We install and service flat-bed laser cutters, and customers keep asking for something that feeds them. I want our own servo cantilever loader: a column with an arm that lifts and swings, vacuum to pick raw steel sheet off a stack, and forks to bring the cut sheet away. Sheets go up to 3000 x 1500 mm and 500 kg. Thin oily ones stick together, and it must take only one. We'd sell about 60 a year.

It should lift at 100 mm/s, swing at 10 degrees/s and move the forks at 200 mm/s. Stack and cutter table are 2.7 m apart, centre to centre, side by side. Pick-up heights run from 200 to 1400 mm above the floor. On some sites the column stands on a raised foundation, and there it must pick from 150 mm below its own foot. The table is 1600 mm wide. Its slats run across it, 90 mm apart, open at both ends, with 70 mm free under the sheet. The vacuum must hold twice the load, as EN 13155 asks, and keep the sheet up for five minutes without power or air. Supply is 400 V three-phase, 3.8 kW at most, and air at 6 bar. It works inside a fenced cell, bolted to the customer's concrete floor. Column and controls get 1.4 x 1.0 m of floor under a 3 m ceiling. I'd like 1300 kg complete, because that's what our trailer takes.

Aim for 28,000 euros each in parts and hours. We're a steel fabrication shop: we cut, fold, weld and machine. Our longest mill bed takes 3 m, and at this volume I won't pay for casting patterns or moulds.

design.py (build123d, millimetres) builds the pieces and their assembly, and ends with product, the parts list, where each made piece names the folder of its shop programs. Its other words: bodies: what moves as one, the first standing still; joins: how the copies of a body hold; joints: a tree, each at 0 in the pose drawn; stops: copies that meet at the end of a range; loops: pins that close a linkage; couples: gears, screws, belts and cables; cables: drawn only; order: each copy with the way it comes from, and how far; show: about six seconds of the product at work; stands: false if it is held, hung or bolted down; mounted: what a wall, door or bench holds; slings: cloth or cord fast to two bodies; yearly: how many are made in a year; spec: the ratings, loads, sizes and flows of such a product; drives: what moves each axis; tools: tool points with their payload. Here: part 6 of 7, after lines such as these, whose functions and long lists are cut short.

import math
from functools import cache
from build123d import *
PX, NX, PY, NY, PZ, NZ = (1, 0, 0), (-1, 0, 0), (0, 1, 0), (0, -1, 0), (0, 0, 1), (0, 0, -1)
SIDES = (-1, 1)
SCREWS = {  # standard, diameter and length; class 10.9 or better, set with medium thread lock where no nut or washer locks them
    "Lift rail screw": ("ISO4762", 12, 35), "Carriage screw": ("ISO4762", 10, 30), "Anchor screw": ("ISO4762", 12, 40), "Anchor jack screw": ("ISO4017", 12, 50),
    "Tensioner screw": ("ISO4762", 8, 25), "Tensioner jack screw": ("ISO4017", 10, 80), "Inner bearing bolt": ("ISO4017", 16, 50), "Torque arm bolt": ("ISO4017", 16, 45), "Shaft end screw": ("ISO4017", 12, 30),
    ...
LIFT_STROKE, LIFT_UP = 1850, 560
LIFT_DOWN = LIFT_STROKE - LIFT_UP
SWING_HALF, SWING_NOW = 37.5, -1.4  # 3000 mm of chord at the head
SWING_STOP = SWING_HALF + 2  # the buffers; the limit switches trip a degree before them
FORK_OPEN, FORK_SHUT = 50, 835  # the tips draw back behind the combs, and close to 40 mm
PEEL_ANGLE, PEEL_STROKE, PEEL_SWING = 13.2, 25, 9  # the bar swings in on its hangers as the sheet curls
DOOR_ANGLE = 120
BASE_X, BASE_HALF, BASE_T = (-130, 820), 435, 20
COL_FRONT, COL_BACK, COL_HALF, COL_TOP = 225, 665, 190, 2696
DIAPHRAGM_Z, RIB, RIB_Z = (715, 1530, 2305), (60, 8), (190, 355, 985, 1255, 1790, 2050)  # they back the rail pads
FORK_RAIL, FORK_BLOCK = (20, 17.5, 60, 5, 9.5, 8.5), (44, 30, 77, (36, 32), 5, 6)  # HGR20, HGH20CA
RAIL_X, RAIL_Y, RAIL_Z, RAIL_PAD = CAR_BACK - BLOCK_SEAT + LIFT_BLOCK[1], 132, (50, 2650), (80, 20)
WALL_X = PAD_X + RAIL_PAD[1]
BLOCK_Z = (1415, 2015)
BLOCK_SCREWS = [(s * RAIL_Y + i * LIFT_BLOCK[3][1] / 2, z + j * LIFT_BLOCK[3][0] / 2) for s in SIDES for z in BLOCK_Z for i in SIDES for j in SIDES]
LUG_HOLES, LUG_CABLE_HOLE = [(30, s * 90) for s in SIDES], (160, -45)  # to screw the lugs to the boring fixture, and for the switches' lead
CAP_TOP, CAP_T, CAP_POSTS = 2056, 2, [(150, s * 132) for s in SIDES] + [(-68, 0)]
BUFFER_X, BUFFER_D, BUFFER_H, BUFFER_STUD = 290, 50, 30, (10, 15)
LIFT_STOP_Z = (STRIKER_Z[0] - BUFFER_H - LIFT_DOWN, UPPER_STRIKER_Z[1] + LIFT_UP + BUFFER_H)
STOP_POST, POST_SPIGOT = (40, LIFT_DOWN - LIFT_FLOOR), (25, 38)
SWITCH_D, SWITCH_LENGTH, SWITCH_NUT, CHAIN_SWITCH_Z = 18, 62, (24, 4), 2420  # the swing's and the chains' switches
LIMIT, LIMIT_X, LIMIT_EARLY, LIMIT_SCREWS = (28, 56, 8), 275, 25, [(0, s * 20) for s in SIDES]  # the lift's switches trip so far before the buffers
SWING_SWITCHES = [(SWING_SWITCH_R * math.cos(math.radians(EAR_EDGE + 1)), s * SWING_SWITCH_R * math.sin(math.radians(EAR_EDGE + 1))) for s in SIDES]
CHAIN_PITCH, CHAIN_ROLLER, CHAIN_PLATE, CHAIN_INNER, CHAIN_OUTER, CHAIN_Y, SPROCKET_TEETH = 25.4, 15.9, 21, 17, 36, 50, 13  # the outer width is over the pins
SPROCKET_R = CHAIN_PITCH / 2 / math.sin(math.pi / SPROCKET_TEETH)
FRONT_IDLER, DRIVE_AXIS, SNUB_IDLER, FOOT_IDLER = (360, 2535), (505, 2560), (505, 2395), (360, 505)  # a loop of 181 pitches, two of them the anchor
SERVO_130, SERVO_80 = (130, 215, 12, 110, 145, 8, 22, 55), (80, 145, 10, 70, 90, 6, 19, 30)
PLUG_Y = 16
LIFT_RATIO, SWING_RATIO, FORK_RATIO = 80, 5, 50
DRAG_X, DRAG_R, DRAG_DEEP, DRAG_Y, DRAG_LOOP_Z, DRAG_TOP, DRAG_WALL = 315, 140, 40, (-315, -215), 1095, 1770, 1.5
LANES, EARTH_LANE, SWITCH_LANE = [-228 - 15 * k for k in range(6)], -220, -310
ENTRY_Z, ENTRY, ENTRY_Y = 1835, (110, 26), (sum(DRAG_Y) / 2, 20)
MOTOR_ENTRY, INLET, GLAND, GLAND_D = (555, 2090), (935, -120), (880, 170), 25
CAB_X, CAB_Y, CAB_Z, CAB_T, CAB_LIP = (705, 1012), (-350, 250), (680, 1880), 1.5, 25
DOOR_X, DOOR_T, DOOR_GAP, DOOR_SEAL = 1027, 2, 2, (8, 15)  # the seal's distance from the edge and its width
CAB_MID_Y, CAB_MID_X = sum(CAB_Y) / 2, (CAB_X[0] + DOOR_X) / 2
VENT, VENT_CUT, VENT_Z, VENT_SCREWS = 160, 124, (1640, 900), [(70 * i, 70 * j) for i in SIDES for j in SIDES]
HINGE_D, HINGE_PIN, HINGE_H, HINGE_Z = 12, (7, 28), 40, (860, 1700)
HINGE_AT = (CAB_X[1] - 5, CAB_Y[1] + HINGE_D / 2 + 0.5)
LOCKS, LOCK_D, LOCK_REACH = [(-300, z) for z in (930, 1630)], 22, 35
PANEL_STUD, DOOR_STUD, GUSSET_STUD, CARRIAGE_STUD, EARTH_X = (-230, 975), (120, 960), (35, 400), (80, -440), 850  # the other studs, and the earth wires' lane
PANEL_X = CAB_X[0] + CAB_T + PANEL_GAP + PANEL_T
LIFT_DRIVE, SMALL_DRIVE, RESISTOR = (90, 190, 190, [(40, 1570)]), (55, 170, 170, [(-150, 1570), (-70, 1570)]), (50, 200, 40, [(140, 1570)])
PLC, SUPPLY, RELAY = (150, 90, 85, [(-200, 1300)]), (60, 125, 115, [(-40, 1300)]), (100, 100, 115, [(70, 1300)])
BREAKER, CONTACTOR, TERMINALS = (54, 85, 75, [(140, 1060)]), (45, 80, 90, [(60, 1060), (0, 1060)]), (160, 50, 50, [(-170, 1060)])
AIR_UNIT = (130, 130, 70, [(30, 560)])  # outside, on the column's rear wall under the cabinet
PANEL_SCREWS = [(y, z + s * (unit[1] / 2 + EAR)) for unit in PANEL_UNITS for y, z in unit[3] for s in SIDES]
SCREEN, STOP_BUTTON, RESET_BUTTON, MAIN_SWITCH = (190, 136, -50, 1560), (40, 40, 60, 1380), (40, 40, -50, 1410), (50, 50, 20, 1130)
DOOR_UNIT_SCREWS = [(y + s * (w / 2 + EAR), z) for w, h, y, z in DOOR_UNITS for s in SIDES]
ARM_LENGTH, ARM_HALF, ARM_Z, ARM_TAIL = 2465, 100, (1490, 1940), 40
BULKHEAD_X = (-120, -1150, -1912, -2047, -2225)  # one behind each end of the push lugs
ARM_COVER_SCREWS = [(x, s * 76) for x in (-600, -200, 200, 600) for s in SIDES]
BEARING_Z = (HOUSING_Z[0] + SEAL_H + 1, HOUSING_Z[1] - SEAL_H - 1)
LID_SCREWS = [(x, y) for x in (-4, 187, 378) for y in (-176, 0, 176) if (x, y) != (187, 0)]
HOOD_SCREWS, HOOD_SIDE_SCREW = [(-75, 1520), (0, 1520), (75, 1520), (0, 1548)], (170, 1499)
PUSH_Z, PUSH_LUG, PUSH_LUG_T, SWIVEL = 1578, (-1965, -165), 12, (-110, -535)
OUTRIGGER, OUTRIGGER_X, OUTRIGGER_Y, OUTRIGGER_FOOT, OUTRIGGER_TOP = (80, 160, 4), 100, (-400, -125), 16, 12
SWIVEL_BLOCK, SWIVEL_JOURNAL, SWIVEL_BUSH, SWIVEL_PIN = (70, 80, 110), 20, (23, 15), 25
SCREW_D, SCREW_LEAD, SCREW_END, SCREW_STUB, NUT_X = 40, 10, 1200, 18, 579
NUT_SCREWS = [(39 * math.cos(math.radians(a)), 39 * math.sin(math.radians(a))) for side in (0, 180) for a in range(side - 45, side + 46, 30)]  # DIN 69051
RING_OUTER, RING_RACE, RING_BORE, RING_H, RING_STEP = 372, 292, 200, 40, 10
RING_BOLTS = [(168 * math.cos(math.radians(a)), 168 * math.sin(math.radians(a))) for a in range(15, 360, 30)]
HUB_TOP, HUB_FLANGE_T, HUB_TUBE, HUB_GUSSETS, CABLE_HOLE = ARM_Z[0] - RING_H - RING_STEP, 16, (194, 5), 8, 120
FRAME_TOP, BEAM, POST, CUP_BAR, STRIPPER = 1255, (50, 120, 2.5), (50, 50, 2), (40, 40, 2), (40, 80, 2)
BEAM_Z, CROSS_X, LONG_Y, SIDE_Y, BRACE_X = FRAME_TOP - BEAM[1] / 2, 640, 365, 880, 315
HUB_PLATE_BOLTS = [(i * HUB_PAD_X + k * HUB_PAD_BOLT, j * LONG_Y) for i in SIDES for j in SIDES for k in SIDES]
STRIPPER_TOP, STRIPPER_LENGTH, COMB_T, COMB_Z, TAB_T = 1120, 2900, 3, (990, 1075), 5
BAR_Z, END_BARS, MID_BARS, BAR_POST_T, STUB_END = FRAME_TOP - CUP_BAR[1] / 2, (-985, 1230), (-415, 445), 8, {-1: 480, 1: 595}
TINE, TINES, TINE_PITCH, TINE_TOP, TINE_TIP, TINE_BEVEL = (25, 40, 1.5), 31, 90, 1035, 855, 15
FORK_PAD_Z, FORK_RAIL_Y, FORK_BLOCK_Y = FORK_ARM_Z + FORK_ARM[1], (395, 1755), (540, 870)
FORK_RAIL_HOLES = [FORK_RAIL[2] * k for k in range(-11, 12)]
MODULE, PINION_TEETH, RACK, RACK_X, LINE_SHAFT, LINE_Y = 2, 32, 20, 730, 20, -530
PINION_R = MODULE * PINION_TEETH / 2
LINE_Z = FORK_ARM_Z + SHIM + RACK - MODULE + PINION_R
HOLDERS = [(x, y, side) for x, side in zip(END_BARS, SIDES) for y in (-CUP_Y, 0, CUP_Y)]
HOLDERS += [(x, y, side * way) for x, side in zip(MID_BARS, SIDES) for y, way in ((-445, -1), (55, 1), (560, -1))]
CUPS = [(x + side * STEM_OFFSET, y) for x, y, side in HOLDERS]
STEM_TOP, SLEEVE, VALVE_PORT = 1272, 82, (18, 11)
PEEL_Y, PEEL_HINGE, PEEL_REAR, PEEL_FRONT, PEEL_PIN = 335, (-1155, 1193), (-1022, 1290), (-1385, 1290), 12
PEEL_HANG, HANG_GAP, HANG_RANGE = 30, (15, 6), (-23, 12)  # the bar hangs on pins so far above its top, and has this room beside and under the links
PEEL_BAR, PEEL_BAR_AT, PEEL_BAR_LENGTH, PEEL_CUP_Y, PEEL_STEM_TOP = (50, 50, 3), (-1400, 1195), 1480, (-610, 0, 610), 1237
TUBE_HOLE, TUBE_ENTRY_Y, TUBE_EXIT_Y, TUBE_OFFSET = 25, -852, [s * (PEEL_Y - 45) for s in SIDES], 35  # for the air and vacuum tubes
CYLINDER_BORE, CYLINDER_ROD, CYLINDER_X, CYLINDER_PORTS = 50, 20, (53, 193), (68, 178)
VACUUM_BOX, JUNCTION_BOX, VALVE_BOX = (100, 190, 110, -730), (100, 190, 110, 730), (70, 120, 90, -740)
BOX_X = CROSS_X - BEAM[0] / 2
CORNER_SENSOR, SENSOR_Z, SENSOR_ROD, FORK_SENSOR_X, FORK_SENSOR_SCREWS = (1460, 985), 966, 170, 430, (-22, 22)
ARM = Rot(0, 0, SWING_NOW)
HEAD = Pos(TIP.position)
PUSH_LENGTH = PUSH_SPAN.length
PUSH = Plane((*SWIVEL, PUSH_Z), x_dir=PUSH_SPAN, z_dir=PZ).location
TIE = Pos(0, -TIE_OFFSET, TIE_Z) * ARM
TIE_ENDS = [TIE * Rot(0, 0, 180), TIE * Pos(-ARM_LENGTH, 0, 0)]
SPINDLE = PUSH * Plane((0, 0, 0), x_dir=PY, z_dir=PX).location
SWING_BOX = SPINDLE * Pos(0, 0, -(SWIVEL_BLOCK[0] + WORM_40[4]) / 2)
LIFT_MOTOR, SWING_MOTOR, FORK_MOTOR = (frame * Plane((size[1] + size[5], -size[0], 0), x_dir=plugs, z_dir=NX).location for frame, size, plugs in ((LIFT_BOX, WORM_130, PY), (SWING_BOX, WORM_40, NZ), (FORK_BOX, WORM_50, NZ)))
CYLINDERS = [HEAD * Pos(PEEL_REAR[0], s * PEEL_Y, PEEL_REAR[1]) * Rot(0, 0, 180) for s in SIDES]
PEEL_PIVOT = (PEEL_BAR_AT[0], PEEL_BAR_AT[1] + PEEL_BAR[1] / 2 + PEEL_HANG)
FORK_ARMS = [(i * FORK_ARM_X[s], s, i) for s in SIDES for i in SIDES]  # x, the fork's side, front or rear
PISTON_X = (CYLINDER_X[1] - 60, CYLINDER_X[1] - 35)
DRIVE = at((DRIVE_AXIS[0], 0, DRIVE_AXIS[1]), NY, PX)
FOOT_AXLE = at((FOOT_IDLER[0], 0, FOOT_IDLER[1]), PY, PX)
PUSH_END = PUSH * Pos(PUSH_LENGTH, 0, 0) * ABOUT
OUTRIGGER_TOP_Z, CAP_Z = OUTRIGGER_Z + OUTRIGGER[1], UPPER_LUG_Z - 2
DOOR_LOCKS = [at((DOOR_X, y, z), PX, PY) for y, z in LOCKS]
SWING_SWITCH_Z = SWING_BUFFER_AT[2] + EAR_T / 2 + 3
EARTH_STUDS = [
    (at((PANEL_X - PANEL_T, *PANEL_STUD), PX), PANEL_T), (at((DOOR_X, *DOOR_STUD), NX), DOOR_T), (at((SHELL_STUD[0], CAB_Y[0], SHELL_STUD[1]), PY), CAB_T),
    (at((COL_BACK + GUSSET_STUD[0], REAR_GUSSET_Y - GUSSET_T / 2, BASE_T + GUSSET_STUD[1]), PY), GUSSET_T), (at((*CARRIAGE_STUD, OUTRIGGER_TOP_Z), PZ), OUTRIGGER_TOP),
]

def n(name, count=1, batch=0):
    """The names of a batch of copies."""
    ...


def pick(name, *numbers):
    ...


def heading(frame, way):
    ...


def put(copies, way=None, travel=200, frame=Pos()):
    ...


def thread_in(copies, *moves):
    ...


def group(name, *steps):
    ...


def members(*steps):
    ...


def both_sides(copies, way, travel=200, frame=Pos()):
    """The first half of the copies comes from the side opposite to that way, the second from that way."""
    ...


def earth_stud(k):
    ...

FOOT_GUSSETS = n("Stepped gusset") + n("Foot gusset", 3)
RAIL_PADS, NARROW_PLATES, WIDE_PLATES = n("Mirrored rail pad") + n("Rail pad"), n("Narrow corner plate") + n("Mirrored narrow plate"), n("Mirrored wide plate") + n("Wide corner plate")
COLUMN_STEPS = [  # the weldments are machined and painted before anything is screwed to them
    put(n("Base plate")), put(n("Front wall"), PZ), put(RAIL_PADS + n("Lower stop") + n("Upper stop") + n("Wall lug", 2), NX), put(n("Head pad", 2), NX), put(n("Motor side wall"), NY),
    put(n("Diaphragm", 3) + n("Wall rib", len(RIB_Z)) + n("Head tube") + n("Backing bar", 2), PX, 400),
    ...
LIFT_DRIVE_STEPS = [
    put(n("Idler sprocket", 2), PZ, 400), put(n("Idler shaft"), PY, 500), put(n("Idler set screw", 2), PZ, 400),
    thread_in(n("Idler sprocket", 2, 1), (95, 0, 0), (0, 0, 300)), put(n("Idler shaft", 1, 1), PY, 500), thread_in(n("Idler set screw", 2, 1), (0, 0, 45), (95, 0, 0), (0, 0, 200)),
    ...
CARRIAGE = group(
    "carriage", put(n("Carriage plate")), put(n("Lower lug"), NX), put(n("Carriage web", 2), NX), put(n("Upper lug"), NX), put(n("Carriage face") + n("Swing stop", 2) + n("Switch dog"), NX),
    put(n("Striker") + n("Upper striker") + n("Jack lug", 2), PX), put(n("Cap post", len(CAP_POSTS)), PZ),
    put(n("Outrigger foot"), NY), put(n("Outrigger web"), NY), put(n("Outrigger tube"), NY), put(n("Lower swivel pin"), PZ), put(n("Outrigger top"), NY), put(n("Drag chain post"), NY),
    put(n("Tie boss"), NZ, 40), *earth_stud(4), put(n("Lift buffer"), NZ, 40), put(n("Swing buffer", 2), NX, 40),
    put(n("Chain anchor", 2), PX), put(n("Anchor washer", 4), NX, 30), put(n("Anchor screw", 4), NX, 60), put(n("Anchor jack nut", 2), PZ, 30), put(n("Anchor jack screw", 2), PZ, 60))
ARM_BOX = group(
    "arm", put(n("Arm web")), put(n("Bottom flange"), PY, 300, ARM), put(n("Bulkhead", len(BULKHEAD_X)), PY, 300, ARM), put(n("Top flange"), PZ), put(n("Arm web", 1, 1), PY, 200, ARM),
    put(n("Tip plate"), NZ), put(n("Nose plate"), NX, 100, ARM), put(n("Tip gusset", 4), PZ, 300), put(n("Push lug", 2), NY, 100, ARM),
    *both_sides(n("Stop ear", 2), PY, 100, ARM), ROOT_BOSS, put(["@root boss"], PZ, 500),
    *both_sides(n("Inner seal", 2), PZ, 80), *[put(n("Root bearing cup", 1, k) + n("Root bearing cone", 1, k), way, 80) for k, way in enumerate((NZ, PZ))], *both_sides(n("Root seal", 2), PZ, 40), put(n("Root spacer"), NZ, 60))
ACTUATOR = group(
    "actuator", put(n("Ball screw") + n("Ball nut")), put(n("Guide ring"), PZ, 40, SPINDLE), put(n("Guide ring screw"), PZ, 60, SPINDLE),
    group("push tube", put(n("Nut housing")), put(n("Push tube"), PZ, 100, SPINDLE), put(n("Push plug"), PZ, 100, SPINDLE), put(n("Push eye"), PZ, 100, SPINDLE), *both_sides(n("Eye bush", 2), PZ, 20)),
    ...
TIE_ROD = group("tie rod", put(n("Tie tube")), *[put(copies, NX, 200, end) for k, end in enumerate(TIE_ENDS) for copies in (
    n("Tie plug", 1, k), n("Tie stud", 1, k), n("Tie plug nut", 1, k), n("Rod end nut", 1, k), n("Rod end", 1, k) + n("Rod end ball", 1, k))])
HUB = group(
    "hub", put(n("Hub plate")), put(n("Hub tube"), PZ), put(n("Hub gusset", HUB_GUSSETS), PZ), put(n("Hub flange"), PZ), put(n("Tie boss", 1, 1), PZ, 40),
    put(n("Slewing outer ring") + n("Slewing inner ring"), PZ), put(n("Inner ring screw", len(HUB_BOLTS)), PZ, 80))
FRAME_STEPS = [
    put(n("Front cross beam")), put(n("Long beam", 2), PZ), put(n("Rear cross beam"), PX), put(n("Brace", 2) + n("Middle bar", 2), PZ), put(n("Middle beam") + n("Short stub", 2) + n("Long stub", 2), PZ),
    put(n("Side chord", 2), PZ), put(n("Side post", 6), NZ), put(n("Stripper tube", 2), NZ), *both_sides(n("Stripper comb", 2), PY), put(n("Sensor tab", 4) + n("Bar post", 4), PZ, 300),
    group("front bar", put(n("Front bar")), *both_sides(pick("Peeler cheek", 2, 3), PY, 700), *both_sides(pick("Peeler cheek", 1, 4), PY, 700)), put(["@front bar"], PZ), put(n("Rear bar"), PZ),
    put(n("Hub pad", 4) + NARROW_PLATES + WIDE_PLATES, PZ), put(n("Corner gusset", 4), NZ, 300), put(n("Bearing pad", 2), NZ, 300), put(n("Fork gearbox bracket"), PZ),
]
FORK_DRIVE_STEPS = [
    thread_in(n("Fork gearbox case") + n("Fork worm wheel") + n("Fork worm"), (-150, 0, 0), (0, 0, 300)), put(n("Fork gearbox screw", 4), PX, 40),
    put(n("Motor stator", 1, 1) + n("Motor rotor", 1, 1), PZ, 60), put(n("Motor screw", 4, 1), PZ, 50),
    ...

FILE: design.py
FORK_GROUPS = [group(
    f"fork {k + 1}", put(n("Fork beam", 1, k)), *both_sides(n("Fork beam cap", 2, k), PX), put(n("Tine", TINES, k), NZ), put(n("Fork cleat", 2, k), (0, -s, 0)), put(n("Fork gusset", 2, k), PZ),
    put(n("Fork arm", 2, k), PZ), put(n("Fork rail pad", 2, k), PZ), *both_sides(n("Stop dog", 2, k), PX), *([put(n("Rack shelf", 2), NZ, 40)] if s < 0 else []),
    put(n("Fork rail", 2, k), PZ), put(n("Fork rail screw", 2 * len(FORK_RAIL_HOLES[::2]), k), PZ, 40), put(n("Fork buffer", 2, 2 + k), (0, s, 0), 60)) for k, s in enumerate(SIDES)]
LOWER_RACK_STEPS = [*[thread_in(n("Lower rack", 1, k), (-22 * i, 0, 0), (0, 920, 0), (0, 0, 300)) for k, i in enumerate(SIDES)], *both_sides(n("Rack shim", 10), NX, 22), put(n("Rack screw", 10), NZ, 40)]
UPPER_RACK_STEPS = [thread_in(n("Upper rack", 2), (0, 0, 5), (0, -2400, 0)), put(n("Rack bridge", 2), PZ), put(pick("Rack screw", 11, 12, 13, 14) + n("Bridge screw", 4), PZ, 60)]
HEAD_FITTING_STEPS = [
    put(n("Pressure pad", 2), PY), put(n("Pad shim", 2), PY), put(n("Pressure pad screw", 4), PZ, 40), *[thread_in(n("Stop tab", 2, k), (0, 100 * s, 0), (0, 0, 200)) for k, s in enumerate(SIDES)], put(n("Stop screw", 8), PZ, 40), *both_sides(n("Fork buffer", 4), PY, 60),
    put(n("Bar grommet"), NZ, 20), put(pick("Bar grommet", 2, 3), PX, 20), put(n("Cup holder", len(HOLDERS)) + n("Clamp plate", len(HOLDERS)), PZ),
    *[thread_in([f"Holder screw-{k + 1}" for k, place in enumerate(HOLDERS * 2) if place[2] == side], (110 * side, 0, 0), (0, 0, 200)) for side in SIDES],
    put(n("Cup stem", len(CUPS)), NZ, 300), put(n("Stem nut", len(CUPS)), PZ, 60), put(n("Suction cup", len(CUPS)), NZ), put(n("Cup valve", len(CUPS)), PZ, 60), put(n("Blanking plug", 4), PY, 30),
    put(n("Box rivet nut", 4), NX, 30), put(n("Box rivet nut", 2, 2), PX, 30), put(n("Vacuum generator") + n("Junction box") + n("Peeler valve"), NZ, 300), put(n("Box screw", 4), NX, 30), put(n("Box screw", 2, 2), PX, 30),
    put(n("Sensor rod", 4), PZ), put(n("Sensor nut", 4), NZ), put(n("Sensor nut", 4, 1), PZ, 60), put(n("Beam sensor", 4), NZ),
    *both_sides(n("Fork sensor", 2), PY), *[thread_in(n("Fork sensor screw", 2, k), (0, 0, 20), (0, 200 * s, 0)) for k, s in enumerate(SIDES)],
]
PEELER = group(
    "peeler", put(n("Peeler bar")), *both_sides(n("Peeler bar cap", 2), PY), put(n("Bar hanger", 4) + n("Stem sleeve", 3), PZ), put(n("Peeler stem", 3), NZ), *both_sides(n("Peeler stem nut", 6), PZ, 80),
    put(n("Bellows cup", 3), NZ), put(n("Cup valve", 3, 4), PZ, 60), put(pick("Blanking plug", 5), PY, 30))
HEAD_UNIT = group(
    "head", *FRAME_STEPS, *FORK_DRIVE_STEPS, FORK_GROUPS[0], put(["@fork 1"], NY, 1500), *LOWER_RACK_STEPS, FORK_GROUPS[1], put(["@fork 2"], PY, 1500), *UPPER_RACK_STEPS, *HEAD_FITTING_STEPS,
    put(n("Peeler link", 2), NX, 300), PEELER, put(["@peeler"], NX, 300), *[put(n("Cylinder barrel", 1, k) + n("Cylinder rod", 1, k), PZ) for k in range(2)], put(n("Clevis pin", 8), PY, 60), put(n("E-clip", 8), NX, 20),
    HUB, put(["@hub"], PZ, 300), put(n("Hub lock washer", len(HUB_PLATE_BOLTS)), PZ, 30), put(n("Hub bolt", len(HUB_PLATE_BOLTS)), PZ, 60))
HOOD = group("hood", put(n("Hood side")), put(n("Hood front"), NX, 200, ARM), put(n("Hood rear"), PX, 200, ARM), put(n("Hood side", 1, 1), PY, 200, ARM), put(n("Hood rim"), PZ))
HOOD_STEPS = [
    HOOD, put(["@hood"], PZ, 600), put(n("Hood screw", len(HOOD_SCREWS)), NX, 30, ARM), *both_sides(n("Hood side screw", 2), PY, 30, ARM), put(n("Hood lid"), PZ), put(n("Lid screw", len(LID_SCREWS)), PZ, 30),
    put(n("Arm cover"), PZ), put(n("Arm cover screw", len(ARM_COVER_SCREWS)), PZ, 30),
]
CAP_STEPS = [group("cap", put(n("Cap skirt")), put(n("Cap lid"), PZ)), put(["@cap"], PZ, 800), put(n("Cap screw", len(CAP_POSTS)), PZ, 30)]
DOOR = group(
    "door", put(n("Cabinet door")), *both_sides(n("Door end", 2), PZ), put(n("Hinge socket half", 2), PY), put(n("Door seal"), NX), *earth_stud(1),
    *[put(n("Lock housing", 1, k) + n("Lock cam", 1, k), NX, 40) for k in range(len(LOCKS))], put(n("Lock ring", len(LOCKS)), PX, 20),
    put(n("Touch screen") + n("Stop button") + n("Reset button") + n("Main switch"), PX), put(n("Door unit screw", len(DOOR_UNIT_SCREWS)), PX, 30))
CABINET_STEPS = [
    group("cabinet", put(n("Cabinet shell")), put(n("Cabinet floor"), NZ), put(n("Cabinet roof"), PZ), put(n("Cabinet lip", 2) + n("Panel spacer", 4), PX, 400), put(n("Hinge pin half", 2), PY),
          put(n("Cabinet grommet", 2), NX, 30), put(n("Cabinet grommet", 1, 2), NZ, 30), put(n("Mains gland"), NZ, 30), put(n("Gland nut"), PZ, 30), *earth_stud(2),
          group("panel", put(n("Mounting panel")), *earth_stud(0),
                put(n("Lift servo drive") + n("Servo drive", 2) + n("Braking resistor") + n("PLC") + n("Power supply") + n("Safety relay")
                    + n("Circuit breaker") + n("Contactor", 2) + n("Terminal block"), PX), put(n("Panel screw", len(PANEL_SCREWS)), PX, 30)),
          put(["@panel"], PX, 400), put(n("Panel bolt", 4), PX, 400), put(n("Outlet filter"), NY), put(n("Filter fan"), PY), *both_sides(n("Vent screw", 8), PY, 30)),
    put(["@cabinet"], PX), put(n("Cabinet washer", 4), PX, 400), put(n("Cabinet bolt", 4), PX, 400), DOOR, thread_in(["@door"], (0, 0, 32), (0, 12, 0), (200, 0, 0)),
]
ORDER = [
    *COLUMN_STEPS, *LIFT_DRIVE_STEPS, CARRIAGE, put(["@carriage"], NX, 300), put(n("Carriage screw", len(BLOCK_SCREWS)), NX, 450), put(n("Swing switch", 2), PZ, 80), put(n("Switch nut", 2, 1), PZ, 40),
    {"put": n("Lift chain", 2), "in_place": "wound"},  # led round the sprockets with the carriage on the stop post, and joined to the anchors by their connecting links
    ARM_BOX, put(["@arm"], NX, 400, ARM), put(n("Root pin"), PZ, 600), put(n("Root nut"), NZ, 60),
    ACTUATOR, thread_in(["@actuator"], (0, 0, SWIVEL_BUSH[1] + 1), (0, -300, 0)) | {"turn": {"at": [*SWIVEL, PUSH_Z], "axis": list(PZ), "angle": 8}}, put(n("Upper swivel pin"), PZ, 80), put(n("Swivel pin screw", 2), PZ, 40),
    put(n("Motor guard"), PX, 60, SWING_BOX), put(n("Guard screw", 2), PZ, 80), put(n("Push bolt"), PZ, 120), put(n("Push nut"), NZ, 60),
    HEAD_UNIT, put(["@head"], NZ, 100), put(n("Outer ring screw", len(RING_BOLTS)), PZ, 60),
    TIE_ROD, put(["@tie rod"], NY), *both_sides(n("Tie bolt", 2), PZ, 80), *HOOD_STEPS, *CAP_STEPS,
    put(n("Upper bellows"), NX), put(n("Lower bellows"), NX), put(n("Bellows screw", 4), NX, 30), put(n("Top plate"), PZ), put(n("Top plate screw", 4) + n("Bellows top screw", 2) + n("Oil hole plug"), PZ, 30),
    put(n("Hand hole cover"), PY), put(n("Hand hole screw", 4), PY, 30), put(n("Drag chain"), NY), put(n("Drag chain screw", 4), NY, 150), put(n("Cable tray"), NY), put(n("Tray screw", 2), NY, 30),
    *CABINET_STEPS,
]

# Bodies and joins

BODIES = {
    "drive shaft": n("Drive shaft") + n("Sprocket key", 2) + n("Gearbox key") + n("Drive sprocket", 2) + n("Key set screw", 2) + n("Drive bearing insert") + n("Inner bearing insert")
    + pick("Bearing set screw", 5, 6) + n("Lift worm wheel") + n("End washer") + n("Shaft end screw"),
    "lift rotor": n("Lift motor rotor") + n("Lift worm"),
    **{name: n("Idler shaft", 1, k) + n("Idler sprocket", 2, k) + n("Idler set screw", 2, k) + n("Idler bearing insert", 2, k) + n("Bearing set screw", 2, k) for k, name in enumerate(("snub idler", "front idler"))},
    **{f"foot idler {k + 1}": n("Foot sprocket", 1, k) for k in range(2)},
    "ball screw": n("Ball screw") + n("Thrust bearing inner ring") + n("Thrust nut") + n("Swing worm wheel") + n("Guide ring") + n("Guide ring screw"),
    "swing rotor": n("Motor rotor") + n("Swing worm"),
    "push tube": n("Ball nut") + n("Ball nut screw", len(NUT_SCREWS)) + n("Nut housing") + n("Push tube") + n("Push plug") + n("Push eye") + n("Eye bush", 2),
    "line shaft": n("Fork worm wheel") + n("Coupling", 2) + n("Line shaft", 2) + n("Pinion", 2) + n("Cross pin", 6) + n("Line bearing insert", 2) + n("Line set screw", 2),
    "fork rotor": pick("Motor rotor", 2) + n("Fork worm"),
    "near fork": members(FORK_GROUPS[0], *LOWER_RACK_STEPS),
    "far fork": members(FORK_GROUPS[1], *UPPER_RACK_STEPS),
    **{f"peeler link {k + 1}": n("Peeler link", 1, k) + n("Clevis pin", 1, 4 + k) + n("E-clip", 1, 4 + k) for k in range(2)},
    "peeler bar": members(PEELER) + n("Clevis pin", 2, 3) + n("E-clip", 2, 3),
    "stop post": n("Stop post"),
    **{f"lock {k + 1}": n("Lock cam", 1, k) for k in range(len(LOCKS))},
    **{f"cylinder {k + 1}": n("Cylinder barrel", 1, k) for k in range(2)},
    **{f"piston {k + 1}": n("Cylinder rod", 1, k) for k in range(2)},
}
ON_CARRIAGE = (n("Lift block", 4) + n("Carriage screw", len(BLOCK_SCREWS)) + n("Root pin") + n("Root nut") + n("Root spacer")
               + n("Root bearing cone", 2) + n("Upper swivel pin") + n("Swivel pin screw", 2) + n("Rod end ball") + n("Tie bolt") + n("Lower bellows") + n("Bellows screw", 4) + n("Drag chain screw", 2)
               + n("Swing switch", 2) + n("Switch nut", 2, 1))
ON_ARM = n("Slewing outer ring") + n("Outer ring screw", len(RING_BOLTS)) + n("Push bolt") + n("Push nut")
for body, copies in (("carriage", members(CARRIAGE, *CAP_STEPS) + ON_CARRIAGE), ("arm", members(ARM_BOX, *HOOD_STEPS) + ON_ARM),
                     ("head", members(HEAD_UNIT) + pick("Rod end ball", 2) + pick("Tie bolt", 2)),
                     ("swivel", members(ACTUATOR) + n("Motor guard") + n("Guard screw", 2)), ("tie rod", members(TIE_ROD)), ("door", members(DOOR))):
    taken = {copy for others in BODIES.values() for copy in others}
    BODIES[body] = [copy for copy in copies if copy not in taken]


def join(how, copies, partners):
    """Joins each copy to its partner; the copies are shared out evenly among the partners."""
    return [[copy, partners[k * len(partners) // len(copies)], how] for k, copy in enumerate(copies)]


SIDE_WALLS, HEAD_PLATES, CROSS_BEAMS = n("Motor side wall") + n("Hand hole wall"), n("Gearbox plate") + n("Bearing plate"), n("Front cross beam") + n("Rear cross beam")
WELDS = [
    (n("Front wall") + n("Rear wall") + SIDE_WALLS + FOOT_GUSSETS + n("Rear gusset", 2) + n("Lower stop") + n("Post socket") + RAIL_PADS, n("Base plate")), (FOOT_GUSSETS, SIDE_WALLS), (HEAD_PLATES, SIDE_WALLS),
    (RAIL_PADS + n("Head tube") + n("Backing bar", 2) + n("Lower stop") + n("Upper stop") + n("Wall lug", 2), n("Front wall")), (RAIL_PADS, SIDE_WALLS),
    (n("Head pad", 2), RAIL_PADS), (n("Head pad", 2), HEAD_PLATES), (n("Head pad", 2), n("Front wall")),
    ((n("Diaphragm", 3) + n("Wall rib", len(RIB_Z))) * 2, RAIL_PADS), (n("Torque boss"), n("Gearbox plate")),
    (n("Wall rib", len(RIB_Z)) * 2, SIDE_WALLS), (n("Head tube") * 2, HEAD_PLATES),
    (SIDE_WALLS + HEAD_PLATES + n("Rear gusset", 2) + n("Cabinet bar", 2), n("Rear wall")), (n("Diaphragm", 3) * 2, SIDE_WALLS), (n("Drag chain foot"), n("Motor side wall")),
    (n("Tensioner cheek", 2) + n("Tensioner lug", 2), n("Tensioner plate")), (n("Carriage face") * 2, n("Carriage web", 2)), (n("Carriage face") * 2, n("Lower lug") + n("Upper lug")),
    (n("Lower lug") + n("Upper lug") + n("Carriage web", 2) + n("Striker") + n("Upper striker") + n("Switch dog") + n("Jack lug", 2) + n("Swing stop", 2) + n("Outrigger foot") + n("Outrigger web") + n("Outrigger top"), n("Carriage plate")),
    (n("Outrigger top"), n("Carriage web")), (n("Tie boss", 2), n("Outrigger foot") + n("Hub flange")), (n("Carriage web", 2) + n("Outrigger foot"), n("Lower lug")), (n("Carriage web", 2) + n("Cap post", len(CAP_POSTS)), n("Upper lug")),
    (n("Outrigger tube") + n("Outrigger web") + n("Lower swivel pin"), n("Outrigger foot")), (n("Outrigger tube") + n("Outrigger web") + n("Drag chain post"), n("Outrigger top")), (n("Cap lid"), n("Cap skirt")),
    ((n("Bottom flange") + n("Top flange") + n("Bulkhead", len(BULKHEAD_X)) + n("Tip plate") + n("Nose plate")) * 2, n("Arm web", 2)), (n("Tip gusset", 4), n("Arm web", 2)), (n("Push lug", 2), n("Arm web")), (n("Stop ear", 2), n("Arm web", 2)),
    (n("Tip gusset", 4) + n("Nose plate") + n("Bottom flange"), n("Tip plate")), (n("Root housing", 2), n("Root tube")), (n("Root housing", 2), n("Bottom flange") + n("Top flange")),
    ((n("Hood front") + n("Hood rear") + n("Hood rim")) * 2, n("Hood side", 2)),
    (n("Nut housing") + n("Push plug"), n("Push tube")), (n("Push eye"), n("Push plug")), (n("Tie plug", 2), n("Tie tube")),
    ((n("Hub tube") + n("Hub gusset", HUB_GUSSETS)) * 2, n("Hub plate") + n("Hub flange")),
    (n("Long beam", 2) * 2, CROSS_BEAMS), (n("Side chord", 2) * 2, CROSS_BEAMS), (n("Bearing pad", 2), CROSS_BEAMS), (n("Corner gusset", 4), CROSS_BEAMS), (n("Corner gusset", 4), WIDE_PLATES),
    (NARROW_PLATES, CROSS_BEAMS), (WIDE_PLATES, CROSS_BEAMS), (NARROW_PLATES + WIDE_PLATES, n("Side chord", 2)),
    ((n("Brace", 2) + n("Middle bar", 2)) * 2, n("Long beam", 2)), (n("Short stub", 2) + n("Long stub", 2), n("Long beam", 2)), (n("Hub pad", 4), n("Long beam", 2)),
    (n("Fork gearbox bracket") + n("Middle beam"), n("Long beam", 2)), (n("Middle beam"), pick("Side chord", 2)), (n("Side post", 6), n("Side chord", 2)), (n("Side post", 6), n("Stripper tube", 2)),
    (n("Stripper comb", 2), n("Stripper tube", 2)), (n("Sensor tab", 4), n("Stripper tube", 2)), (n("Bar post", 4), n("Stripper tube", 2)), (n("Bar post", 4), (n("Front bar") + n("Rear bar")) * 2), (n("Peeler cheek", 4), n("Front bar")),
    (n("Tine", 2 * TINES), n("Fork beam", 2)), (n("Fork beam cap", 4), n("Fork beam", 2)), (n("Fork cleat", 4), n("Fork beam", 2)), (n("Fork gusset", 4), n("Fork beam", 2)), (n("Fork gusset", 4), n("Fork cleat", 4)),
    (n("Fork cleat", 4), n("Fork arm", 4)), (n("Fork rail pad", 4), n("Fork arm", 4)), (n("Stop dog", 4), n("Fork arm", 4)), (n("Rack shelf", 2), n("Fork arm", 2)),
    (n("Bar hanger", 4) + n("Peeler bar cap", 2) + n("Stem sleeve", 3), n("Peeler bar")), (n("Door end", 2) + n("Hinge socket half", 2), n("Cabinet door")),
    (n("Cabinet floor") + n("Cabinet roof") + n("Panel spacer", 4) + n("Hinge pin half", 2), n("Cabinet shell")), (n("Cabinet lip", 2), n("Cabinet floor") + n("Cabinet roof")),
]
JOINS = [pair for copies, partners in WELDS for pair in join("weld", copies, partners)]
JOINS += join("press", n("Root bearing cup", 2) + n("Root seal", 2) + n("Inner seal", 2), n("Root housing", 2) * 3) + join("press", n("Swivel bush", 2), n("Swivel block"))
JOINS += join("press", n("Cross pin", 6), n("Coupling", 2) * 2 + n("Pinion", 2)) + join("press", n("Eye bush", 2), n("Push eye")) + join("press", n("Torque bush"), n("Torque arm"))
JOINS += join("press", n("Blanking plug", 5), pick("Cup valve", 3, 6, 9, 12, 15))  # the push-in fitting's collet holds them
JOINS += join("crimp", n("Cabinet rivet nut", 4), n("Cabinet bar", 2)) + join("crimp", n("Box rivet nut", 6), n("Rear cross beam") * 2 + n("Front cross beam"))
JOINS += join("crimp", n("Air unit rivet nut", 2), n("Rear wall")) + join("glue", n("Door seal"), n("Cabinet door"))
JOINS += join("snap", n("Column grommet", 2) + n("Wall grommet", 3), (n("Rear wall") + n("Motor side wall")) * 2 + n("Motor side wall")) + join("snap", n("Cabinet grommet", 3), n("Cabinet shell") * 2 + n("Cabinet floor"))
JOINS += join("snap", n("E-clip", 8), n("Clevis pin", 8)) + join("snap", n("Bar grommet", 3), n("Front bar")) + join("snap", n("Oil hole plug"), n("Top plate"))


# Motion


def spot(frame, *point):
    return [round(v, 4) for v in (frame * Pos(*point)).position]


def hinge(name, on, moves, frame, axis=PZ, **more):
    return {"name": name, "type": "hinge", "on": on, "moves": moves, "at": spot(frame, 0, 0, 0), "axis": heading(frame, axis), **more}


def slide(name, on, moves, frame, axis, limits):
    return {**hinge(name, on, moves, frame, axis), "type": "slide", "range": list(limits)}


def push_travel(swing):
    return ((Rot(0, 0, swing) * Pos(*PUSH_LUG, 0)).position - Vector(*SWIVEL, 0)).length - PUSH_LENGTH


SWING_RANGE = [-SWING_HALF - SWING_NOW, SWING_HALF - SWING_NOW]

JOINTS = [
    slide("lift", "column", "carriage", Pos(RAIL_X, 0, sum(BLOCK_Z) / 2), PZ, (-LIFT_DOWN, LIFT_UP)),
    slide("stop post", "column", "stop post", Pos(BUFFER_X, 0, LIFT_STOP_Z[0]), PZ, (0, POST_SPIGOT[1] + 5)) | {"loose": True},
    hinge("lift shaft", "column", "drive shaft", DRIVE, NZ),
    hinge("lift rotor", "column", "lift rotor", LIFT_MOTOR),
    *[hinge(name, "column", name, Pos(x, 0, z), PY) for name, (x, z) in (("snub idler", SNUB_IDLER), ("front idler", FRONT_IDLER))],
    *[hinge(f"foot idler {k + 1}", "column", f"foot idler {k + 1}", FOOT_AXLE * Pos(0, 0, s * CHAIN_Y)) for k, s in enumerate(SIDES)],
    hinge("swing", "carriage", "arm", Pos(0, 0, sum(BEARING_Z) / 2), range=SWING_RANGE),
    hinge("swivel", "carriage", "swivel", PUSH),
    hinge("ball screw", "swivel", "ball screw", SPINDLE),
    hinge("swing rotor", "swivel", "swing rotor", SWING_MOTOR),
    slide("push", "swivel", "push tube", SPINDLE * Pos(0, 0, NUT_X), PZ, (push_travel(SWING_STOP), push_travel(-SWING_STOP))),
    hinge("head pivot", "arm", "head", HEAD * Pos(0, 0, HUB_TOP + RING_H / 2)),
    hinge("tie rod", "carriage", "tie rod", TIE),
    slide("forks", "head", "near fork", HEAD * Pos(0, -sum(FORK_BLOCK_Y) / 2, FRAME_TOP - FORK_BLOCK[1]), PY, (-FORK_OPEN, FORK_SHUT)),
    slide("far fork", "head", "far fork", HEAD * Pos(0, sum(FORK_BLOCK_Y) / 2, FRAME_TOP - FORK_BLOCK[1]), NY, (-FORK_OPEN, FORK_SHUT)),
    hinge("line shaft", "head", "line shaft", HEAD * Pos(0, LINE_Y, LINE_Z), PX),
    hinge("fork rotor", "head", "fork rotor", FORK_MOTOR),
    hinge("peel", "head", "peeler link 1", HEAD * Pos(PEEL_HINGE[0], -PEEL_Y, PEEL_HINGE[1]), PY, range=[0, PEEL_ANGLE]),
    hinge("far link", "head", "peeler link 2", HEAD * Pos(PEEL_HINGE[0], PEEL_Y, PEEL_HINGE[1]), PY),
    hinge("peeler bar", "peeler link 1", "peeler bar", HEAD * Pos(PEEL_PIVOT[0], -PEEL_Y, PEEL_PIVOT[1]), NY, range=list(HANG_RANGE), holds_by="load"),
    *[hinge(f"cylinder {k + 1}", "head", f"cylinder {k + 1}", place, PY) for k, place in enumerate(CYLINDERS)],
    *[slide(f"piston {k + 1}", f"cylinder {k + 1}", f"piston {k + 1}", place * Pos(PISTON_X[1], 0, 0), NX, (0, PEEL_STROKE)) for k, place in enumerate(CYLINDERS)],
    hinge("door", "column", "door", Pos(*HINGE_AT, HINGE_Z[0]), range=[0, DOOR_ANGLE], lifts_off=True, after={f"lock {k + 1}": 90 for k in range(len(LOCKS))}, holds_by=["Lock cam-1", "Cabinet shell-1"]),
    *[hinge(f"lock {k + 1}", "door", f"lock {k + 1}", place, holds_by=[f"Lock cam-{k + 1}", f"Lock housing-{k + 1}"]) for k, place in enumerate(DOOR_LOCKS)],
]
LOOPS = [
    {"between": ["push tube", "arm"], "at": spot(PUSH_END, 0, 0, 0), "axis": list(PZ)},
    {"between": ["tie rod", "head"], "at": spot(TIE_ENDS[1], 0, 0, 0), "axis": list(PZ)},
    {"between": ["peeler link 2", "peeler bar"], "at": spot(HEAD, PEEL_PIVOT[0], PEEL_Y, PEEL_PIVOT[1]), "axis": list(PY)},
    *[{"between": [f"piston {k + 1}", f"peeler link {k + 1}"], "at": spot(HEAD, PEEL_FRONT[0], s * PEEL_Y, PEEL_FRONT[1]), "axis": list(PY)} for k, s in enumerate(SIDES)],
]
COUPLES = [
    {"follows": "lift shaft", "drive": "lift", "ratio": math.degrees(1 / SPROCKET_R), "between": ["Drive sprocket-1", "Chain anchor-1"], "belt": "Lift chain-1"},
    {"follows": "lift rotor", "drive": "lift shaft", "ratio": LIFT_RATIO, "between": ["Lift worm-1", "Lift worm wheel-1"], "unit": True},
    {"follows": "snub idler", "drive": "lift shaft", "between": ["Idler sprocket-1", "Drive sprocket-1"], "belt": "Lift chain-1", "crossed": True},
    {"follows": "front idler", "drive": "lift shaft", "between": ["Idler sprocket-3", "Drive sprocket-1"], "belt": "Lift chain-1"},
    *[{"follows": f"foot idler {k}", "drive": "lift shaft", "between": [f"Foot sprocket-{k}", f"Drive sprocket-{k}"], "belt": f"Lift chain-{k}"} for k in (1, 2)],
    {"follows": "ball screw", "drive": "push", "ratio": -360 / SCREW_LEAD, "between": ["Ball screw-1", "Ball nut-1"], "unit": True},
    {"follows": "swing rotor", "drive": "ball screw", "ratio": SWING_RATIO, "between": ["Swing worm-1", "Swing worm wheel-1"], "unit": True},
    {"follows": "line shaft", "drive": "forks", "ratio": math.degrees(1 / PINION_R), "between": ["Pinion-1", "Lower rack-1"]},
    {"follows": "far fork", "drive": "line shaft", "ratio": math.radians(PINION_R), "between": ["Upper rack-1", "Pinion-1"]},
    {"follows": "fork rotor", "drive": "line shaft", "ratio": FORK_RATIO, "between": ["Fork worm-1", "Fork worm wheel-1"], "unit": True},
]
STOPS = [
    {"joint": "lift", "at": -LIFT_DOWN, "between": ["Lift buffer-1", "Lower stop-1"]}, {"joint": "lift", "at": LIFT_UP, "between": ["Upper striker-1", "Lift buffer-2"]},
    *[{"joint": "swing", "at": -s * SWING_STOP - SWING_NOW, "between": [f"Stop ear-{k + 1}", f"Swing buffer-{k + 1}"]} for k, s in enumerate(SIDES)],
    {"joint": "door", "at": DOOR_ANGLE, "between": ["Hinge socket half-1", "Hinge pin half-1"]},
    *[{"joint": joint, "at": end, "between": pair} for joint, k in (("forks", 1), ("far fork", 3))
      for end, pair in ((-FORK_OPEN, [f"Fork buffer-{k + len(FORK_ARMS)}", f"Stop tab-{k}"]), (FORK_SHUT, [f"Fork cleat-{k}", f"Fork buffer-{k}"]))],
    *[{"joint": f"piston {k}", "at": end, "between": [f"Cylinder rod-{k}", f"Cylinder barrel-{k}"]} for k in (1, 2) for end in (0, PEEL_STROKE)],
]


# Cables and tubes


def leg(body, frame, *corners):
    """Corners of a cable's way on one body; a fourth number is the radius of that bend."""
    return [(body, (frame * Pos(*p[:3])).position, p[3:]) for p in corners]


def on_column(*corners):
    return leg("column", Pos(), *corners)


def on_head(*corners):
    return leg("head", HEAD, *corners)


def cable(d, finish, *legs):
    """Runs straight from corner to corner, and bends round each."""
    corners = [corner for part in legs for corner in part]
    ways = [(b[1] - a[1]).normalized() for a, b in zip(corners, corners[1:])]
    points = [(corners[0][0], corners[0][1], ways[0])]
    for (body, p, radius), before, after in zip(corners[1:], ways, ways[1:]):
        reach = max((radius[0] if radius else 3.3 * d) * math.tan(math.radians(before.get_angle(after) / 2)), d)
        points += [point for point in ((body, p - before * reach, before), (body, p + after * reach, after)) if (point[1] - points[-1][1]).length > 0.5]
    points.append((corners[-1][0], corners[-1][1], ways[-1]))
    return {"d": d, "finish": finish, "through": [[body, [round(v, 2) for v in p], [round(v, 4) for v in way]] for body, p, way in points]}


def top_of(unit, x, k=0, dy=0):
    return x, unit[3][k][0] + dy, unit[3][k][1] + unit[1] / 2


def terminal(unit, end, k=0, dy=0):
    return PANEL_X + unit[2] - 6, unit[3][k][0] + dy, unit[3][k][1] + 0.4 * end * unit[1]


def behind(unit, dy=0):
    return DOOR_X - 40, unit[2] + dy, unit[3]


def link(d, finish, start, end, x):
    return cable(d, finish, on_column(start, (x, *start[1:]), (x, *end[1:]), end))


def on_door(*corners):
    return leg("door", Pos(), *corners)


def over_hinge(start, x, drop):
    """From the door toward its hinge, and in a hanging loop to the cabinet's side, with 2 x drop to spare."""
    z, y = start[2], HINGE_AT[1] - 90
    return on_door(start, (x, *start[1:]), (x, y, z), (x, y, z - drop)) + on_column((x - 100, y, z - drop))


def door_lead(d, finish, unit, end, x, dy=0):
    """From a unit in the door to a terminal."""
    return cable(d, finish, over_hinge(behind(unit, dy), x, 150), on_column((x - 100, HINGE_AT[1] - 90, end[2]), (x - 100, *end[1:]), end))


def stud_end(k, out=0):
    """The tip of an earth stud, where the wire's lug is clamped."""
    return tuple((EARTH_STUDS[k][0] * Pos(0, 0, SCREWS["Earth stud"][2] + out)).position)


def earth_wire(dy, *corners):
    start = terminal(TERMINALS, -1, dy=dy)
    return on_column(start, (EARTH_X, *start[1:]), *corners)


def from_drive(unit, k, x, lane):
    start = top_of(unit, x, k)
    return on_column(start, (*start[:2], ENTRY_Z), (x, lane, ENTRY_Z))


def drag_way(lane):
    bottom = DRAG_LOOP_Z - DRAG_R
    return on_column((DRAG_X + DRAG_R, lane, ENTRY_Z), (DRAG_X + DRAG_R, lane, bottom, DRAG_R), (DRAG_X - DRAG_R, lane, bottom, DRAG_R))


def arm_way(k):
    """Through the drag chain, the carriage's web and the arm, and down the head pivot."""
    z, x, y = ENTRY_Z + 15 * (k - 1.5), 15 * (1.5 - k), -28
    return (drag_way(LANES[k]) + leg("carriage", Pos(), (DRAG_X - DRAG_R, LANES[k], z), (DRAG_X - DRAG_R, y, z))
            + leg("arm", ARM, (70, -40, z), (0, -84, z), (-100, y, z), (x - ARM_LENGTH, y, z)) + on_head((x, y, UNDER_FRAME)))


def plug_way(body, motor, servo, s, *reach):
    return leg(body, motor, *[(servo[0] / 2 + 22 + out, s * PLUG_Y, 25 - servo[1]) for out in reach])


def swing_way(k, s):
    """It crosses to the swivel in a loop over the swivel's own axis, where turning only twists it, and comes to the plug from behind the motor."""
    x, z, top, lane = DRAG_X - DRAG_R, ENTRY_Z + 15 * (4 - k), OUTRIGGER_TOP_Z + OUTRIGGER_TOP + 8, 8 * s
    plug = PUSH.inverse() * SWING_MOTOR * Pos(SERVO_80[0] / 2 + 22, s * PLUG_Y, 25 - SERVO_80[1])
    (u, v, w), behind_motor = plug.position, 340
    return (drag_way(LANES[k]) + leg("carriage", Pos(), (x, LANES[k], z), (x, -375, z), (120 + lane, -400, top), (120 + lane, -490 - lane, top), (-30, -490 - lane, top), (SWIVEL[0] + lane, SWIVEL[1], top + 170))
            + leg("swivel", PUSH, (lane - 40, 170, 130), (u - 50, behind_motor, 130), (u - 50, behind_motor, w), (u - 50, v, w), (u, v, w)))


def lift_way(x, lane, s):
    plug = (LIFT_MOTOR * Pos(SERVO_130[0] / 2 + 22, s * PLUG_Y, 25 - SERVO_130[1])).position
    start, z, slot = top_of(LIFT_DRIVE, x, dy=lane - LIFT_DRIVE[3][0][0]), MOTOR_ENTRY[1], MOTOR_ENTRY[0] + 20 * s
    return on_column(start, (x, lane, ENTRY_Z), (slot, lane, ENTRY_Z), (slot, lane, z), (slot, plug.Y, z), (slot, plug.Y, plug.Z), tuple(plug))


def to_terminal(x, lane, end):
    """From inside the column through the rear wall, and down in front of the drives to a terminal."""
    return (x, lane, ENTRY_Z), (935 - lane, lane, ENTRY_Z), (935 - lane, lane, 1440), (935 - lane, *end[1:]), end


def limit_lead(z, entry, lane, end):
    """Along the side wall, and in through a grommet."""
    y, (x, level) = -COL_HALF - LIMIT[2] / 2, entry
    down = [(330, y, z), (330, y, level)] if level != z else []
    return cable(4, SIGNAL, on_column((LIMIT_X + LIMIT[0] / 2, y, z), *down, (x - 50, y, level), (x, y - 14, level), (x, lane, level), *to_terminal(x, lane, end)))


def chain_switch_lead(y, lane, end):
    x = WALL_X + SWITCH_LENGTH
    return cable(5, SIGNAL, on_column((x, y, CHAIN_SWITCH_Z), (x + 28, y, CHAIN_SWITCH_Z), (x + 28, lane, CHAIN_SWITCH_Z - 150), *to_terminal(x + 28, lane, end)))


def swing_switch_leads():
    """The far switch is plugged to the near one, whose lead goes down through the lug and into the drag chain."""
    (near, far), top, x = ((*p, SWING_SWITCH_Z + SWITCH_LENGTH) for p in SWING_SWITCHES), CAP_TOP - 20, DRAG_X - DRAG_R
    start, z = top_of(PLC, 745, dy=-60), ENTRY_Z + 42
    return [cable(4, SIGNAL, on_column(start, (*start[:2], ENTRY_Z - 70), (745, SWITCH_LANE, ENTRY_Z - 70), (745, SWITCH_LANE, ENTRY_Z)), drag_way(SWITCH_LANE),
                  leg("carriage", Pos(), (x, SWITCH_LANE, z), (x, -75, z), (*LUG_CABLE_HOLE, z + 30), (*LUG_CABLE_HOLE, top), (*near[:2], top), near)),
            cable(4, SIGNAL, leg("carriage", Pos(), far, (*far[:2], top - 12), (50, 60, top - 12), (50, -60, top - 12), (*near[:2], top - 12), near))]


def box_floor(box, x, dy):
    return x, box[3] + dy, BEAM_Z - box[2] / 2


def to_box(box, s):
    """From the head pivot, under a long beam and up into a box."""
    end, y = box_floor(box, 585, -75 * s), s * (LONG_Y - 10)
    return on_head((60, y, UNDER_FRAME), (end[0], y, UNDER_FRAME), (*end[:2], LEAD_Z), end)


def to_junction(k, s, lane):
    """From a stripper tube up into the junction box; those from the near side run under the rear cross beam."""
    end, x = box_floor(JUNCTION_BOX, 555 + 9 * k, 20 * s), CROSS_X + 7 * (k - 2)
    across = [(x, lane, LEAD_Z), (x, -800, UNDER_FRAME + 5), (x, 620, UNDER_FRAME + 5)] if s < 0 else [(end[0], lane, LEAD_Z)]
    return *across, (*end[:2], LEAD_Z), end


def beam_lead(k, i, s):
    x, y = i * CORNER_SENSOR[0], s * (CORNER_SENSOR[1] + 56)
    return cable(4, SIGNAL, on_head((x, y, SENSOR_Z), (x, y + 18 * s, SENSOR_Z), (x + 18 * i, y + 18 * s, LEAD_Z), (x + 18 * i, s * STRIPPER_LANE, LEAD_Z), *to_junction(k, s, s * STRIPPER_LANE)))


def fork_lead(k, s):
    z, y = STRIPPER_TOP + 20, s * (STRIPPER_LANE - 8)
    return cable(4, SIGNAL, on_head((FORK_SENSOR_X, s * (SIDE_Y - 14), z), (FORK_SENSOR_X, y, z), (FORK_SENSOR_X, y, LEAD_Z), *to_junction(k, s, y)))


def along_bar(holder, y):
    """A point of the vacuum tube's way: on top of a middle bar, or beside an end bar."""
    x, _, side = holder
    return (x, y, FRAME_TOP + 6) if x in MID_BARS else (x + side * TUBE_OFFSET, y, BAR_Z)


def cup_port(k, s):
    """From the bar into the tee of a cup."""
    x, y = CUPS[k]
    return along_bar(HOLDERS[k], y + 125 * s), (x, y + 50 * s, PORT_Z), (x, y + s * VALVE_PORT[0], PORT_Z)


def end_row_feed(k, x):
    start, top = box_floor(VACUUM_BOX, x, -35), along_bar(HOLDERS[k], 16 - STRIPPER_LANE)
    return cable(8, OUTLET, on_head(start, (*start[:2], TUBE_Z), (x, top[1], TUBE_Z), (*top[:2], TUBE_Z), top, *cup_port(k, -1)))


def middle_row_feed(k, dy):
    start, (_, before, port) = box_floor(VACUUM_BOX, 530, dy), cup_port(k, -1)
    under = [(start[0], -LONG_Y - 15, TUBE_Z), (port[0] + 105, -LONG_Y - 15, TUBE_Z)] if port[0] < 0 else []
    return cable(8, OUTLET, on_head(start, (*start[:2], TUBE_Z), *under, (*before[:2], TUBE_Z), before, port))


def peeler_feed():
    """The peeler's cups are a zone of their own. The tube runs along the stripper tube, and hangs in a loop to the bar."""
    start, y, x = box_floor(VACUUM_BOX, 545, -60), 24 - STRIPPER_LANE, PEEL_BAR_AT[0]
    return cable(8, OUTLET, on_head(start, (*start[:2], LEAD_Z - 10), (start[0] - 60, y, LEAD_Z - 10), (END_BARS[0] - 120, y, LEAD_Z - 10), (PEEL_HINGE[0] - 60, y, PEEL_PORT_Z + 70)),
                 leg("peeler bar", HEAD, (x, PEEL_CUP_Y[0] - 110, PEEL_PORT_Z), (x, PEEL_CUP_Y[0] - VALVE_PORT[0], PEEL_PORT_Z)))


def peeler_tube(a, b):
    """From cup to cup, in front of the link."""
    x = PEEL_BAR_AT[0]
    return cable(8, OUTLET, leg("peeler bar", HEAD, (x, a + VALVE_PORT[0], PEEL_PORT_Z), (x, a + 90, PEEL_PORT_Z), (x - 32, a + 190, PEEL_PORT_Z - 16), (x - 32, b - 190, PEEL_PORT_Z - 16),
                                (x, b - 90, PEEL_PORT_Z), (x, b - VALVE_PORT[0], PEEL_PORT_Z)))


def valve_lead(d, finish, z):
    """Along the side chord, from the vacuum generator to the peeler valve."""
    ends = [(BOX_FACE, 1), (VALVE_BOX[0] - BOX_X, -1)]
    first, last = ([(x, -785, z), (x - 40 * i, -785, z), (x - 110 * i, POST[0] / 2 + 5 - SIDE_Y, z)] for x, i in ends)
    return cable(d, finish, on_head(*first, *last[::-1]))


def cylinder_tube(k, s, port):
    """Along the stripper tube, up the bar post and inside the front bar."""
    start, far = box_floor(VALVE_BOX, 9 * k - 595, -40), 3.5 if port == CYLINDER_PORTS[1] else -3.5
    x, lane, low, inside, out = END_BARS[0] + far, TUBE_ENTRY_Y + 3.5 * s, TUBE_Z + 3.5 + far, BAR_Z - 3.5 * s, TUBE_EXIT_Y[s > 0] - far
    behind_bar, end = END_BARS[0] + 48, (PEEL_REAR[0] - port, s * PEEL_Y, PEEL_REAR[1] + 44)
    return cable(6, INLET_TUBE, on_head(start, (*start[:2], low), (start[0], lane, low), (x, lane, low), (x, lane, inside), (x, out, inside), (behind_bar, out, inside), (behind_bar, out, end[2] + 24)),
                 leg(f"cylinder {(s + 3) // 2}", HEAD, (*end[:2], end[2] + 24), end))


POWER, SIGNAL, EARTH, INLET_TUBE, OUTLET = "black rubber", "#2a2b2e plastic", "#7fa81c plastic", "#2f62b8 plastic", "#e2561b plastic"
UNDER_FRAME, TUBE_Z, LEAD_Z, STRIPPER_LANE, PORT_Z, PEEL_PORT_Z = 1124, 1108, 1100, SIDE_Y - 28, STEM_TOP + VALVE_PORT[1], PEEL_STEM_TOP + VALVE_PORT[1]
BOX_FACE, AIR_Y, AIR_Z = BOX_X - VACUUM_BOX[0], *AIR_UNIT[3][0]
AIR_UNIT_TOP, DRIVES = AIR_Z + 0.4 * AIR_UNIT[1], ((LIFT_DRIVE, 0), (SMALL_DRIVE, 1), (SMALL_DRIVE, 0))
CABLES = [
    # Supply and cabinet
    cable(14, POWER, over_hinge(behind(MAIN_SWITCH, -12), 925, 230)[:-1], on_column((GLAND[0] - 60, GLAND[1], 880), (*GLAND, 780), (*GLAND, BASE_T))),
    cable(12, INLET_TUBE, on_column((780, AIR_Y + 200, BASE_T), (780, AIR_Y + 200, AIR_Z - 100), (700, AIR_Y + 130, AIR_Z), (700, AIR_Y + AIR_UNIT[0] / 2, AIR_Z))),
    door_lead(8, POWER, MAIN_SWITCH, terminal(BREAKER, 1), 955, 12),
    link(8, POWER, terminal(BREAKER, -1), terminal(CONTACTOR, -1), 845),
    link(8, POWER, terminal(CONTACTOR, 1), terminal(CONTACTOR, 1, 1), 845),
    link(8, POWER, terminal(CONTACTOR, -1, 1), terminal(TERMINALS, -1, dy=60), 845),
    link(8, POWER, terminal(TERMINALS, 1, dy=60), terminal(LIFT_DRIVE, -1), 950),
    *[link(6, POWER, terminal(TERMINALS, 1, dy=24 * k), terminal(SMALL_DRIVE, -1, k), 930) for k in range(2)],
    link(6, POWER, terminal(BREAKER, -1, dy=12), terminal(SUPPLY, -1, dy=12), 900),
    link(6, POWER, terminal(LIFT_DRIVE, 1, dy=36), terminal(RESISTOR, 1), 935),
    link(4, EARTH, terminal(TERMINALS, -1, dy=-60), stud_end(0), 820),
    cable(4, EARTH, over_hinge(stud_end(1), 975, 120), earth_wire(-48, (EARTH_X, -218, 840))[::-1]),
    cable(4, EARTH, earth_wire(-36, (EARTH_X, -280, 1100), stud_end(2, 40), stud_end(2))),
    cable(4, EARTH, earth_wire(-24, (INLET[0], INLET[1] + 30, 760), (INLET[0], INLET[1] + 30, 640), (850, 200, 460), stud_end(3, 34), stud_end(3))),
    cable(4, EARTH, earth_wire(-12, (830, -310, 1100), (830, -310, 1780), (830, EARTH_LANE, 1780), (830, EARTH_LANE, ENTRY_Z)), drag_way(EARTH_LANE),
          leg("carriage", Pos(), (DRAG_X - DRAG_R, EARTH_LANE, 1795), (CARRIAGE_STUD[0], EARTH_LANE, 1795), stud_end(4, 60), stud_end(4))),
    link(5, SIGNAL, terminal(SUPPLY, 1, dy=-12), terminal(PLC, 1, dy=60), 860),
    link(5, SIGNAL, terminal(SUPPLY, 1, dy=12), terminal(RELAY, 1, dy=-36), 860),
    link(5, SIGNAL, terminal(SUPPLY, -1, dy=-12), terminal(TERMINALS, 1, dy=48), 860),
    *[link(4, SIGNAL, terminal(TERMINALS, 1, dy=-12 * (j + 1)), terminal(unit, 1, k, -12), 965) for j, (unit, k) in enumerate(DRIVES)],  # 24 V for the drives' controls
    door_lead(5, SIGNAL, SCREEN, terminal(PLC, 1, dy=-36), 965),
    link(5, SIGNAL, terminal(PLC, 1, dy=24), terminal(SMALL_DRIVE, -1, 0, -12), 915),
    link(5, SIGNAL, terminal(SMALL_DRIVE, 1, 0), terminal(SMALL_DRIVE, 1, 1), 915),
    link(5, SIGNAL, terminal(SMALL_DRIVE, 1, 1, 12), terminal(LIFT_DRIVE, 1, dy=-24), 935),
    cable(4, SIGNAL, on_column(terminal(TERMINALS, -1), (CAB_MID_X, TERMINALS[3][0][0], 1040), (CAB_MID_X, 100, VENT_Z[1] + 58), (CAB_MID_X, CAB_Y[1] - 60, VENT_Z[1] + 58))),
    # Stop circuit: button and reset, the fence gates' terminals, each drive's safe torque off and brake supply, the contactors' coils and mirror contacts, the PLC, the dump valve
    door_lead(5, SIGNAL, STOP_BUTTON, terminal(RELAY, -1, dy=36), 960), door_lead(4, SIGNAL, RESET_BUTTON, terminal(RELAY, 1, dy=36), 970),
    link(5, SIGNAL, terminal(RELAY, -1, dy=-36), terminal(TERMINALS, 1, dy=-60), 905),
    *[link(6, SIGNAL, terminal(RELAY, 1, dy=-12 * (j - 1)), terminal(unit, -1, k, 12), 940) for j, (unit, k) in enumerate(DRIVES)],
    *[link(4, SIGNAL, terminal(RELAY, -1, dy=12 - 12 * k), terminal(CONTACTOR, 1, k, 12), 870) for k in range(2)],
    link(4, SIGNAL, terminal(RELAY, -1, dy=24), terminal(CONTACTOR, -1, 0, 12), 885), link(4, SIGNAL, terminal(CONTACTOR, -1, 0, -12), terminal(CONTACTOR, -1, 1, 12), 835),
    link(4, SIGNAL, terminal(CONTACTOR, 1, 1, -12), terminal(RELAY, -1, dy=-12), 880),
    link(4, SIGNAL, terminal(RELAY, 1, dy=-24), terminal(PLC, 1, dy=48), 875),
